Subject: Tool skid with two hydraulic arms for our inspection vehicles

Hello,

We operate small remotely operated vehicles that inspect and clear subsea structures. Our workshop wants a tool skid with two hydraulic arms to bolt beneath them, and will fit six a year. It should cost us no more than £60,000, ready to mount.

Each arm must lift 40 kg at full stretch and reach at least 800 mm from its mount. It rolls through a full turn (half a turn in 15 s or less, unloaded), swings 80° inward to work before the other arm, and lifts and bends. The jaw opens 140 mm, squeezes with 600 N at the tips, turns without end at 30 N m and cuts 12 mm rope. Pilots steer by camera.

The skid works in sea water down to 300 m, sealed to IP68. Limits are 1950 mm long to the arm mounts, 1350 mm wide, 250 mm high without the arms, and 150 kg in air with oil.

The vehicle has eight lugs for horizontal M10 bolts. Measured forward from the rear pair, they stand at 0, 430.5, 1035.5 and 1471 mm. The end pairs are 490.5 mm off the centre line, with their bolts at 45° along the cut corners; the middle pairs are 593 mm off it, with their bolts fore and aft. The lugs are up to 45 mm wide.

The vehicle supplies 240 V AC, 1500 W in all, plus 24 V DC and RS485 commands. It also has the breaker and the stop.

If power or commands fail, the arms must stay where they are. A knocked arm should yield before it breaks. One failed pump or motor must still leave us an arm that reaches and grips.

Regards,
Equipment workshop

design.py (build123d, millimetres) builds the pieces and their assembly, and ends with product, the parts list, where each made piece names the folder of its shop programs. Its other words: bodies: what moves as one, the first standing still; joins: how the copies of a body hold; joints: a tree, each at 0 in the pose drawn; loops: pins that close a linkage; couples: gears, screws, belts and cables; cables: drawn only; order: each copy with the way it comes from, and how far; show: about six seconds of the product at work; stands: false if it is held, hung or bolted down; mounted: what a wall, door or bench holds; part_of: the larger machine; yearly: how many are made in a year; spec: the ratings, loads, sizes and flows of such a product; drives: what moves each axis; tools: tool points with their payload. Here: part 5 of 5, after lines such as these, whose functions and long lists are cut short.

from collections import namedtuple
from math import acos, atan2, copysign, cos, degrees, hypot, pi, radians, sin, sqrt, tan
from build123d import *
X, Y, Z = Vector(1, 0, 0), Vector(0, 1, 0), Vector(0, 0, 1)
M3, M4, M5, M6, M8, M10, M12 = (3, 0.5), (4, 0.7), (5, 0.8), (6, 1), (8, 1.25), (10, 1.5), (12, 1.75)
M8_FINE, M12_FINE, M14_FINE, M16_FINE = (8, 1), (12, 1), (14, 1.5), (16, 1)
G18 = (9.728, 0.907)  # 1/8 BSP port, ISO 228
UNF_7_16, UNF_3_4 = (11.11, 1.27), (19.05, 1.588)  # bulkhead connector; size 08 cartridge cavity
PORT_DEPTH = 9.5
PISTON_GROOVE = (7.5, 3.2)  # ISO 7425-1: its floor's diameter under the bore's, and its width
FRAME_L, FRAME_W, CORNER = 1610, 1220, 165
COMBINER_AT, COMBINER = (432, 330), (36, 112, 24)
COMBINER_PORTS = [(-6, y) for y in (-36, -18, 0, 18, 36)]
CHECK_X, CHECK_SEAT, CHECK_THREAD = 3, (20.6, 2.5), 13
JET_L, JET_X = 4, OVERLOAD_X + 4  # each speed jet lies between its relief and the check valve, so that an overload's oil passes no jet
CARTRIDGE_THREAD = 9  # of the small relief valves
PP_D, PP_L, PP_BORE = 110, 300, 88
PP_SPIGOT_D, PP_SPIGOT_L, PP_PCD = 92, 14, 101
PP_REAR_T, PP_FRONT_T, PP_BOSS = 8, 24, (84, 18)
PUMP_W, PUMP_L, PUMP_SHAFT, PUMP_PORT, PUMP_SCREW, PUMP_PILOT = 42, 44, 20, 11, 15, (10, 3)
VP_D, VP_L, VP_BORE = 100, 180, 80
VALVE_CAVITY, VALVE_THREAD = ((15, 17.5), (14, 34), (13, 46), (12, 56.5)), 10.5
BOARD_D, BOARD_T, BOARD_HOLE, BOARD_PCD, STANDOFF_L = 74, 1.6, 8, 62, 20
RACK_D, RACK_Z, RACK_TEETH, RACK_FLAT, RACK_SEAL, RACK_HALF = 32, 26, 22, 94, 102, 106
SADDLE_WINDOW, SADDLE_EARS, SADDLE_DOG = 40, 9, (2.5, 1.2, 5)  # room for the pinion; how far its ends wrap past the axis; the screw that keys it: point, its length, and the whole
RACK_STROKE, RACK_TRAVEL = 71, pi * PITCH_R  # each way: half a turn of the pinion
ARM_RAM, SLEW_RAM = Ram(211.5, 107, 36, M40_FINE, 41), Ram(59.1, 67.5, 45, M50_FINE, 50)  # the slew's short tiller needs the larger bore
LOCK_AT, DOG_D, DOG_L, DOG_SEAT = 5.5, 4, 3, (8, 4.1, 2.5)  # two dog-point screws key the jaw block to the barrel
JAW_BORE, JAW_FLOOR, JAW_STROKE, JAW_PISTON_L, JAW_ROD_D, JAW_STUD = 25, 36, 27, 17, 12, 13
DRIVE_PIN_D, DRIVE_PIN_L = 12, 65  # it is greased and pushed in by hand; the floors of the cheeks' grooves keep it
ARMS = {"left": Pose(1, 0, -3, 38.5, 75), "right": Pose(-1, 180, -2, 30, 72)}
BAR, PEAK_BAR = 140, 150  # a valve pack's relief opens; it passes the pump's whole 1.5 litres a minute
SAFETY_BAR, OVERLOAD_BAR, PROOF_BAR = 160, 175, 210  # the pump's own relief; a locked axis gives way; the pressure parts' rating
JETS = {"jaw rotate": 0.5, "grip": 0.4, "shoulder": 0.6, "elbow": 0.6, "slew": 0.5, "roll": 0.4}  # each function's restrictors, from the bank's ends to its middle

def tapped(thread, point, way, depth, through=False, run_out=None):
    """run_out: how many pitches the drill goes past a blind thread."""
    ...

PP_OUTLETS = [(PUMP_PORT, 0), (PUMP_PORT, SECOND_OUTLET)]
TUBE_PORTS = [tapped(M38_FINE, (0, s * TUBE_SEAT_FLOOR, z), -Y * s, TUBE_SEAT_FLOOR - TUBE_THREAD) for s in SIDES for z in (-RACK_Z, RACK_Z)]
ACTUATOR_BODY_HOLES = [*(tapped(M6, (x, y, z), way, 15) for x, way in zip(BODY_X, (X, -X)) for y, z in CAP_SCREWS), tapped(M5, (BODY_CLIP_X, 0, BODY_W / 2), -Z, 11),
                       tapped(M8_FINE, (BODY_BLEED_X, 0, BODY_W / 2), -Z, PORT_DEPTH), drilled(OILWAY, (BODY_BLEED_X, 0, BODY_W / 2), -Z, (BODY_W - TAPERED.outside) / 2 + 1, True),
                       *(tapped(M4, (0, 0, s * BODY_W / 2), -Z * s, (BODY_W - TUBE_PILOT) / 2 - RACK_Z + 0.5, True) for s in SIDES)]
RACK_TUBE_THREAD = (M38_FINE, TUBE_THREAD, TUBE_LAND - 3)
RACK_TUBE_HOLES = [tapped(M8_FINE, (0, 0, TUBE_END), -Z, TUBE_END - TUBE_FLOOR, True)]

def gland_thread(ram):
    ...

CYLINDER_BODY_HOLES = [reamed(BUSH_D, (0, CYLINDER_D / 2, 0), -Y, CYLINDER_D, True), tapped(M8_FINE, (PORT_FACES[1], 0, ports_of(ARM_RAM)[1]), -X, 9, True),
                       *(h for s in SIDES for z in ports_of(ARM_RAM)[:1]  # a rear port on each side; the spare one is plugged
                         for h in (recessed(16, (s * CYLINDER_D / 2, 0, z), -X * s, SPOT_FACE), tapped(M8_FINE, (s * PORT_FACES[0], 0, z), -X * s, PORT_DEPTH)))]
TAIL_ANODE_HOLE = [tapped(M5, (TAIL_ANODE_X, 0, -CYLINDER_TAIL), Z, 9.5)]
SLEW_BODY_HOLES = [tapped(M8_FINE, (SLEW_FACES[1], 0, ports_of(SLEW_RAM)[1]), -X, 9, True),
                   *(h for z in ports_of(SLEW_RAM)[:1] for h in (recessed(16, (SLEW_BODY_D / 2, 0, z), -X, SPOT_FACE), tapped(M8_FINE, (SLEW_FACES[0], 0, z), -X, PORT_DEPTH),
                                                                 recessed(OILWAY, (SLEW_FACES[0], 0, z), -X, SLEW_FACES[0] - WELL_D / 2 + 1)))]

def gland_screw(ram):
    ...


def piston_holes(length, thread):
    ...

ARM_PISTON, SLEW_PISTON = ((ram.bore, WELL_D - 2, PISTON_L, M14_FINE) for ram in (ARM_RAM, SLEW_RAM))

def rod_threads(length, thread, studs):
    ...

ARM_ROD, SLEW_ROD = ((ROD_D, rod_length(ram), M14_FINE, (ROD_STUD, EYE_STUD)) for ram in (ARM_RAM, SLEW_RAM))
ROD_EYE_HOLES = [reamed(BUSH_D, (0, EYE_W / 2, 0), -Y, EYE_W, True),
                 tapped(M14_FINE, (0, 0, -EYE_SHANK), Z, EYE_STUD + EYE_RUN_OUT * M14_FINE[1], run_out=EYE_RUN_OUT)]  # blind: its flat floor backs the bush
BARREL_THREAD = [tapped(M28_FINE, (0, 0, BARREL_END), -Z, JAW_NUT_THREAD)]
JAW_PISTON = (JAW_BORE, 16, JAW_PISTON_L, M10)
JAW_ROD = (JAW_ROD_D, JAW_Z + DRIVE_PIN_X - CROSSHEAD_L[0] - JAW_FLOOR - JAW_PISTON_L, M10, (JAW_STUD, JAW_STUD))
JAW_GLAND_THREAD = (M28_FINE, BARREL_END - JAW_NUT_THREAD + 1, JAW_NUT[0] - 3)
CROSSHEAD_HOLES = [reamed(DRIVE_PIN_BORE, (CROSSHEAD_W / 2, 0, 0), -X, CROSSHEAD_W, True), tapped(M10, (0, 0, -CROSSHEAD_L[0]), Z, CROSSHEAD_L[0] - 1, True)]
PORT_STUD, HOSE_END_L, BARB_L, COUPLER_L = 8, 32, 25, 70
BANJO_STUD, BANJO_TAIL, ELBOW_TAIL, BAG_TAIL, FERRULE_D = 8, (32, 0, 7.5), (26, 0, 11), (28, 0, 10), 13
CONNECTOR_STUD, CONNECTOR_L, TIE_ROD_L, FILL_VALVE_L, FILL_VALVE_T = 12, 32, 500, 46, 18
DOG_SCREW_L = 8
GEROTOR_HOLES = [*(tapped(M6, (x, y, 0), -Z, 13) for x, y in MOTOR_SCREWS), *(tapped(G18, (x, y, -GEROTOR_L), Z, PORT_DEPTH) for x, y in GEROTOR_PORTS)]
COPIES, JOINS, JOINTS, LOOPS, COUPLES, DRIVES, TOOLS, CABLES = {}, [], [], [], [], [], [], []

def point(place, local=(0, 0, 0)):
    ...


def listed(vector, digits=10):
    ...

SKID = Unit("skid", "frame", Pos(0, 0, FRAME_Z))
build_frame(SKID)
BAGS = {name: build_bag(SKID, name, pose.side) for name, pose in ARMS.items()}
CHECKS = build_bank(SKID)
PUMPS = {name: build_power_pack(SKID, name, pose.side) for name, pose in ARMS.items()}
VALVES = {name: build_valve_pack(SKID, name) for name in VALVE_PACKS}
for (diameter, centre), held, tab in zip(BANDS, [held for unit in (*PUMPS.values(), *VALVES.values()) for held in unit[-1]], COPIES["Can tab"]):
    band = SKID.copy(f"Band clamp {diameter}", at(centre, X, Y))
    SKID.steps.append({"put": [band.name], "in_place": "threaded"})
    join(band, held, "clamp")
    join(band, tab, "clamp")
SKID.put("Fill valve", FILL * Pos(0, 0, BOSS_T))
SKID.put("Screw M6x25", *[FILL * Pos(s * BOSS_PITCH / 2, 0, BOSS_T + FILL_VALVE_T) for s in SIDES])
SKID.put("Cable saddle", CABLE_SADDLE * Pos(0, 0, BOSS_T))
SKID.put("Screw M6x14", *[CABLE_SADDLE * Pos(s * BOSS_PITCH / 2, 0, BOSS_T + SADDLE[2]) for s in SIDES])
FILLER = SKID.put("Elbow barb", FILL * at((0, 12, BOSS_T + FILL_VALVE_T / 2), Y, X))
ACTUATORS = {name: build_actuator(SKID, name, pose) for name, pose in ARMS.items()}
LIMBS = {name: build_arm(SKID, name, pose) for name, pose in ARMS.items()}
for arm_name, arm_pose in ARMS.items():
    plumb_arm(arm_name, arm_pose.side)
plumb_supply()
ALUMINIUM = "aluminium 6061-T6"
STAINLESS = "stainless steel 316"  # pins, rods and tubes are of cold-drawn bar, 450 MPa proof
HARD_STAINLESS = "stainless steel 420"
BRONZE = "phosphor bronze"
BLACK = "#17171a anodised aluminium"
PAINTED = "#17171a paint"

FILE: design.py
MADE = {
    (ALUMINIUM, "aluminium"): ["Side rail", "End rail", "Corner rail", "Front corner", "Rail cap", "Front rail", "Cross member", "Spine", "Post", "Can tab", "Screw pad", "Actuator deck", "Bag tray", "End shield", "Block spacer"],
    (ALUMINIUM, BLACK): ["Combiner", "Check block", "Bank bracket", "Power tube", "Motor cap", "Pump cap", "Valve tube", "Valve cap", "Manifold", "Actuator body", "Rear cap", "Front cap",
                         "Mount plate", "Back slew plate", "Belly slew plate", "Knuckle", "Cylinder body", "Arm gland", "Upper arm plate", "Arm spacer", "Elbow block",
                         "Forearm plate", "Forearm cover", "Hose guard", "Wrist housing", "Motor plate", "Wrist nose", "Jaw block", "Finger plate", "Notched plate", "Wide tie", "Narrow tie", "Cheek", "Opposite cheek"],
    (STAINLESS, "stainless steel"): ["Rack tube", "Stub pin", "Clevis pin", "Arm rod", "Slew rod", "Rod eye", "Pivot pin", "Elbow rod pin", "Barrel",
                                     "Jaw rod", "Crosshead", "Finger pin", "Block strap", "Pivot strap", "Hub washer"],
    (STAINLESS, PAINTED): ["Slew body"],
    (HARD_STAINLESS, PAINTED): ["Mount flange"],
    (HARD_STAINLESS, "stainless steel"): ["Roll shaft", "Rope blade"],
    (BRONZE, "bronze"): ["Arm piston", "Lift stop", "Slew piston", "Jaw piston", "Slew gland", "Jaw gland", "Wide hub", "Narrow hub", "Shoe", "Slipper", "Rack saddle"],
    ("alloy steel 42CrMo4", "steel"): ["Rack", "Motor shaft", "Pump coupling"],  # they run in oil
    ("rubber NBR", "black rubber"): ["Can pad"],
    ("fabric", "#e8561e plastic"): ["Bag top", "Bag bottom"],  # nylon coated with oil-proof polyurethane; they are drawn full
    ("FR4", "green"): ["Driver board"],
}


def threads(holes=(), male=(), female=()):
    """A piece's threads: its tapped holes, and what is cut on its own axis as (thread, from, to)."""
    return {"threads": [{"male": False, "d": h.d, "pitch": h.pitch, "from": listed(h.at), "to": listed(h.at + h.way * h.depth)} for h in holes if h.kind == "tap"]
            + [{"male": outside, "d": t[0], "pitch": t[1], "from": [0, 0, z0], "to": [0, 0, z1]} for outside, cuts in ((True, male), (False, female)) for t, z0, z1 in cuts]}


THREADS = {
    "Actuator body": threads(TUBE_PORTS + ACTUATOR_BODY_HOLES), "Rack tube": threads(RACK_TUBE_HOLES, [RACK_TUBE_THREAD]),
    "Cylinder body": threads(CYLINDER_BODY_HOLES + TAIL_ANODE_HOLE, female=[gland_thread(ARM_RAM)]), "Slew body": threads(SLEW_BODY_HOLES, female=[gland_thread(SLEW_RAM)]),
    "Arm gland": threads(male=[gland_screw(ARM_RAM)]), "Slew gland": threads(male=[gland_screw(SLEW_RAM)]),
    "Arm piston": threads(piston_holes(*ARM_PISTON[2:])), "Slew piston": threads(piston_holes(*SLEW_PISTON[2:])), "Rod eye": threads(ROD_EYE_HOLES),
    "Arm rod": threads(male=rod_threads(*ARM_ROD[1:])), "Slew rod": threads(male=rod_threads(*SLEW_ROD[1:])), "Jaw rod": threads(male=rod_threads(*JAW_ROD[1:])),
    "Barrel": threads(BARREL_THREAD), "Jaw gland": threads(male=[JAW_GLAND_THREAD]), "Jaw piston": threads(piston_holes(*JAW_PISTON[2:])), "Crosshead": threads(CROSSHEAD_HOLES),
}


def unit(name, material, finish, grams, **more):
    return {"bought": name, "material": material, "finish": finish, "grams": grams, **more}


def stud(thread, length, holes=()):
    return threads(holes, [(thread, 0, -length)])


STEEL_316 = (STAINLESS, "stainless steel")
MOTOR_NAME = "frameless single-phase induction motor 240 V AC 550 W 2850 rpm, 90 x 90 stack with four oil notches, oil immersed, with thermal cut-out 75 C"
PUMP_NAME, GEROTOR_NAME = "gear pump 0.55 cm3, 210 bar, face ported with port seals", "gerotor hydraulic motor 25 cm3, 44 N m at 140 bar, rear ports and case drain, without shaft seal"
STANDARDS = {"Screw": "ISO4762", "Button screw": "ISO7380", "Plug": "ISO4026", "Lock nut": "ISO7040", "Washer": "ISO7089"}
BOUGHT = {
    **{name: {"bought": f"{STANDARDS[kind]} {size}", "material": STAINLESS, "finish": "stainless steel"} for name in COPIES for kind, _, size in [name.rpartition(" ")] if kind in STANDARDS and size.startswith("M")},
    **{name: {"bought": f"ORING {name.split()[-1]}", "material": "rubber NBR"} for name in COPIES if name.startswith("O ring")},
    **{f"Bearing {number} {ring} ring": {"bought": f"BEARING {number}"} for number in (6005, 6202) for ring in ("outer", "inner")},
    **{f"Bearing tapered {ring} ring": unit("tapered roller bearing 320/32 X, 32 x 58 x 17", "bearing steel 100Cr6", "steel", grams) for ring, grams in (("outer", 125), ("inner", 65))},
    "Tie rod": {"bought": f"ROD M6x{TIE_ROD_L}", "material": STAINLESS, "finish": "stainless steel"},
    **{name: {"bought": size, "material": STAINLESS, "finish": "stainless steel"}
       for name, size in (("Hub screw", "ISO10642 M12x30"), ("Drive pin", f"ISO2338 {DRIVE_PIN_D}x{DRIVE_PIN_L}"), *((name, name.replace("Dowel", "ISO2338")) for name in COPIES if name.startswith("Dowel")))},
    "Hub key": unit("parallel key DIN6885 A 8 x 7 x 32, A4", *STEEL_316, 13),
    "Bearing shim": unit("bearing shim rings 50 x 58, steel, a pack of about 1 mm made up in steps of 0.05", "spring steel", "steel", 5),
    "Saddle screw": unit("socket set screw with dog point, ISO 4028 M4 x 5, A4", *STEEL_316, 0.3, **stud(M4, SADDLE_DOG[2] - SADDLE_DOG[1])),
    "Toothed washer": unit("serrated lock washer DIN 6798 A 4.3", "spring steel", "zinc steel", 0.1),
    "Loom clip": unit("P-clip 30 x 12, stainless, rubber lined", STAINLESS, "black rubber", 14),
    "Cable saddle": unit("cable saddle 12, two holes, nylon", "PA6", "black plastic", 5),
    "Dog screw": unit("socket set screw with dog point, ISO 4028 M6 x 8, A4", *STEEL_316, 1.1, **stud(M6, DOG_SCREW_L - DOG_L)),
    "Pin washer": unit("large or penny washer M6, 25 x 1.5, A4", *STEEL_316, 5.4),
    "Bag spacer": unit("nylon spacer sleeve M5 x 20", "PA6", "black plastic", 1.3),
    "Standoff": unit("brass board pillar M3 x 20, male and female", "brass", "brass", 4.5, **stud(M3, 6, [tapped(M3, (0, 0, STANDOFF_L), -Z, 6)])),
    "Earth tag": unit("crimp ring terminal M4 for the earth wire, tinned copper", "copper", "tin", 0.6),
    "Key": unit("parallel key DIN6885 A 4 x 4 x 16, steel C45", "steel C45", "steel", 1.9),
    "Circlip": unit("shaft circlip DIN 471 25 x 1.2, groove 23.9 x 1.3", "spring steel", "blackened steel", 1.8, flexible=True),
    "Flanged bush": unit("flanged bronze bush 16 x 18 x 12, flange 24, PTFE lined", BRONZE, "bronze", 7),
    "Sleeve bush": unit("wrapped bronze bush 16 x 18 x 20, PTFE lined", BRONZE, "bronze", 9),
    "Guide bush": unit("wrapped bronze bush 16 x 18 x 10, PTFE lined", BRONZE, "bronze", 4.5),
    "Nose bush": unit("wrapped bronze bush 40 x 44 x 20, PTFE lined", BRONZE, "bronze", 44),
    "Trunnion bush": unit("flanged bronze bush 25 x 28 x 12, flange 35, PTFE lined", BRONZE, "bronze", 16),
    **{f"Piston seal {bore}": unit(f"double-acting piston seal {bore} x {bore - PISTON_GROOVE[0]} x {PISTON_GROOVE[1]}, polyurethane, 250 bar", "TPU", "blue plastic", bore / 25)
       for bore in (JAW_BORE, RACK_D, ARM_RAM.bore, SLEW_RAM.bore)},
    "Rotary seal": unit("rotary glide seal 40 x 44.9 x 2.2, filled PTFE ring on a nitrile O-ring, 200 bar", "rubber NBR", "black rubber", 1),
    "Rod seal": unit("hydraulic rod seal 16 x 22 x 4, polyurethane u-cup, 400 bar", "TPU", "blue plastic", 0.8),
    "Wiper": unit("rod wiper seal 16 x 22 x 3, nbr", "rubber NBR", "black rubber", 0.7),
    "Shaft seal": unit("lip seal DIN 3760 32 x 47 x 7, nitrile, stainless spring", "rubber NBR", "black rubber", 16),
    "Anode": unit("zinc disc anode 28 x 10", "zinc", "zinc", 42),
    "Button anode": unit("zinc button anode 18 x 8", "zinc", "zinc", 13),
    "Bar anode": unit("zinc bar anode 140 x 24 x 20, two holes", "zinc", "zinc", 460),
    "Hose end": unit("swaged swivel hose end G1/8 male with its seal, DN3, 350 bar, stainless", *STEEL_316, 24, **stud(G18, PORT_STUD)),
    **{f"Restrictor {jet}": unit(f"orifice plug M4 x {JET_L} with a {jet} mm jet, hexagon socket, stainless", *STEEL_316, 0.3, **stud(M4, JET_L)) for jet in JETS.values()},
    "Banjo": unit("banjo hose end with M8 x 1 bolt and bonded seals, DN3, 250 bar, stainless", *STEEL_316, 26, **stud(M8_FINE, BANJO_STUD)),
    "Hose tee": unit("swaged hose tee, DN3, 350 bar, stainless", *STEEL_316, 55),
    "Hose barb": unit("straight hose tail G1/8 with its seal and crimped ferrule, for 8 mm hose, stainless", *STEEL_316, 18, **stud(G18, PORT_STUD)),
    "Elbow barb": unit("swivel elbow hose tail G1/8 with its seal and crimped ferrule, for 8 mm hose, stainless", *STEEL_316, 30, **stud(G18, PORT_STUD)),
    "Port plug": unit("screw plug G1/8 with its seal, hexagon head, stainless", *STEEL_316, 10, **stud(G18, PORT_STUD)),
    **{name: unit("screw plug M8 x 1 with its seal, hexagon socket, stainless", *STEEL_316, 5, **stud(M8_FINE, BANJO_STUD)) for name in ("Cylinder plug", "Bleed plug")},
    "Bag port": unit("weld-on elbow port with crimped ferrule, for 8 mm hose, polyurethane", "TPU", "black plastic", 7),
    "Quick coupler": unit("hydraulic quick coupling ISO 7241-B 1/8, plug and socket with its port seal, brass, 210 bar", "brass", "brass", 125, **stud(G18, PORT_STUD, [tapped(G18, (0, 0, COUPLER_L), -Z, PORT_DEPTH + 1)])),
    "Fill valve": unit("fill and bleed valve G1/8, panel mounting, with cap", *STEEL_316, 140, **threads([tapped(G18, (0, 12, FILL_VALVE_T / 2), -Y, PORT_DEPTH + 1)])),
    **{f"Band clamp {d}": unit(f"worm drive band clamp {d} to {d + 20}, 12 wide, stainless", *STEEL_316, 40, flexible=True) for d in (PP_D, VP_D)},
    "Check cartridge": unit("dual pilot-operated check valve cartridge, size 08, 3/4-16 UNF, 240 bar", *STEEL_316, 90, **threads(male=[(UNF_3_4, 0, CHECK_THREAD - 2)])),
    "Overload valve": unit(f"miniature relief cartridge M8 x 1, side inlet, with its seals, set to {OVERLOAD_BAR} bar", *STEEL_316, 6, **threads(male=[(M8_FINE, 0, CARTRIDGE_THREAD - 1.5)])),
    "Solenoid valve": unit("solenoid cartridge valve 4/3, float centre, 2 coils 24 V DC 8 W, 4 L/min, 210 bar", "steel", "black plastic", 330, **threads(male=[(M16_FINE, 0, VALVE_THREAD - 1.5)])),
    "Relief valve": unit(f"relief valve cartridge M14 x 1.5 with start-up unloading, 50 to 210 bar, set to {SAFETY_BAR}", *STEEL_316, 50, **threads(male=[(M14_FINE, 0, CARTRIDGE_THREAD - 1.5)])),
    "Pack relief": unit(f"relief valve cartridge M12 x 1, 50 to 210 bar, set to {BAR}", *STEEL_316, 36, **threads(male=[(M12_FINE, 0, CARTRIDGE_THREAD - 1.5)])),
    "Strainer": unit("suction strainer G1/8, 60 micron", *STEEL_316, 25, **stud(G18, PORT_STUD)),
    "Power connector": unit("earthed mains inlet: underwater bulkhead socket, 3-pin (live, neutral, earth), 240 V AC 10 A, 7/16-20 UNF with face seal", *STEEL_316, 55, **stud(UNF_7_16, CONNECTOR_STUD)),
    "Control connector": unit("underwater bulkhead connector, 4 pin, 24 V 5 A and twisted pair, 7/16-20 UNF with face seal", *STEEL_316, 55, **stud(UNF_7_16, CONNECTOR_STUD)),
    "Whip plug": unit("underwater inline plug, 4 pin, 24 V 5 A and twisted pair, moulded on its lead", "rubber CR", "black rubber", 12),
    "Angle plug": unit("underwater right-angle plug, 4 pin, 24 V 5 A and twisted pair, moulded on its lead", "rubber CR", "black rubber", 12),
    "Run capacitor": unit("solid-potted run capacitor 8 uF 450 V, pressure tolerant, M8 stud", "PP", "white plastic", 50, **stud(M8, 10)),
    "Motor stator": unit(MOTOR_NAME, "electrical steel M400-50A", "copper", 3300), "Motor rotor": unit(MOTOR_NAME, "electrical steel M400-50A", "steel", 1050),
    "Pump body": unit(PUMP_NAME, "aluminium", "aluminium", 330), "Pump shaft": unit(PUMP_NAME, "steel", "steel", 45),
    "Gerotor case": unit(GEROTOR_NAME, "cast iron", "black paint", 1950, **threads(GEROTOR_HOLES)), "Gerotor shaft": unit(GEROTOR_NAME, "steel", "steel", 90),
}
BODIES = {"frame": []}
for placed in COPIES.values():
    for one in placed:
        BODIES.setdefault(one.body, []).append(one.name)


def flow(piece, inlet, outlet, bar):
    """An oilway of the piece's last copy; it is always open."""
    place = COPIES[piece][-1].place
    return {"of": "mineral oil", "bar": bar, "in": listed(point(place, inlet)), "out": listed(point(place, outlet)), "bore": 3}


FLOWS = [flow("Combiner", *[(*COMBINER_PORTS[k], COMBINER[2] - PORT_DEPTH - 1) for k in (2, 4)], 1),  # from the bag to the power pack
         flow("Pump cap", (PUMP_PORT, 0, 2 - PP_SPIGOT_L), (*PP_OUTLETS[1], PP_FRONT_T - PORT_DEPTH - 1), BAR)]  # from the pump to the valve packs

product = {
    "name": "Twin-arm hydraulic ROV tool skid",
    "yearly": 6,
    "pieces": {**{name: {"folder": name.lower().replace(" ", "_"), "material": material, "finish": finish, **THREADS.get(name, {})} for (material, finish), names in MADE.items() for name in names}, **BOUGHT},
    "bodies": BODIES,
    "joins": JOINS,
    "joints": sorted(JOINTS, key=lambda one: not one["name"].endswith(("roll", "slew", "shoulder", "elbow"))),
    "loops": LOOPS,
    "couples": COUPLES,
    "drives": DRIVES,
    "tools": TOOLS,
    # Rails, all from the vehicle, which has the breaker, the earth-fault monitor and the stop that cuts both:
    #   240 V AC, 4 A a pack: power connector (live, neutral; earth to a screw of its own in the cap, and on to the end shield) -> stator with its cut-out -> two run capacitors.
    #   24 V DC, 1.4 A a pack with four valves shifted: control connector -> driver board J1 (fuse F1) -> J2 to J5 -> the two coils of each of four valves.
    #   5 V, 50 mA, made on each board: controller, RS485 receiver and the water probe.
    # With no command or no power the valves centre and the check blocks lock every axis but the jaw's rotation, which may creep as its motor leaks inside. The arms have no sensors.
    # Oil that no axis takes passes the valve packs' reliefs, and so goes round through their cans, the combiners and the motors, which all give its heat to the sea.
    # The vehicle runs the motors only while the arms are in use.
    "cables": CABLES,
    "order": SKID.steps,
    "show": [
        {"move": {"left shoulder": -20, "left elbow": -25, "left slew": 15, "right shoulder": -20, "right elbow": -20}, "seconds": 1.2},
        {"move": {"left grip": -JAW_STROKE + 4, "right upper rack": -RACK_TRAVEL / 2}, "seconds": 1},
        {"move": {"left shoulder": 40, "left elbow": 30, "left slew": -35, "left jaw rotate": 180, "right upper rack": 0.1 - RACK_TRAVEL, "right shoulder": 45, "right elbow": 30, "right slew": 22, "right jaw rotate": 90}, "seconds": 2},
        {"move": {"right grip": -JAW_STROKE + 4, "left grip": 0, "left upper rack": -5}, "seconds": 0.8},
        {"move": {f"{name} {axis}": 0 for name in ARMS for axis in ("upper rack", "slew", "shoulder", "elbow", "jaw rotate", "grip")}, "seconds": 2},
    ],
    "stands": False,
    "mounted": [post.name for post in COPIES["Post"]],
    "part_of": "remotely operated vehicle",
    "spec": {"grams": 125000, "size": [None, FRAME_W, None], "volts": 240, "watts": 1500, "ip": 68, "flows": FLOWS,
             "loads": [{"in": f"{piece}-1", "bar": PROOF_BAR} for piece in ("Cylinder body", "Slew body", "Rack tube", "Barrel")]},
}
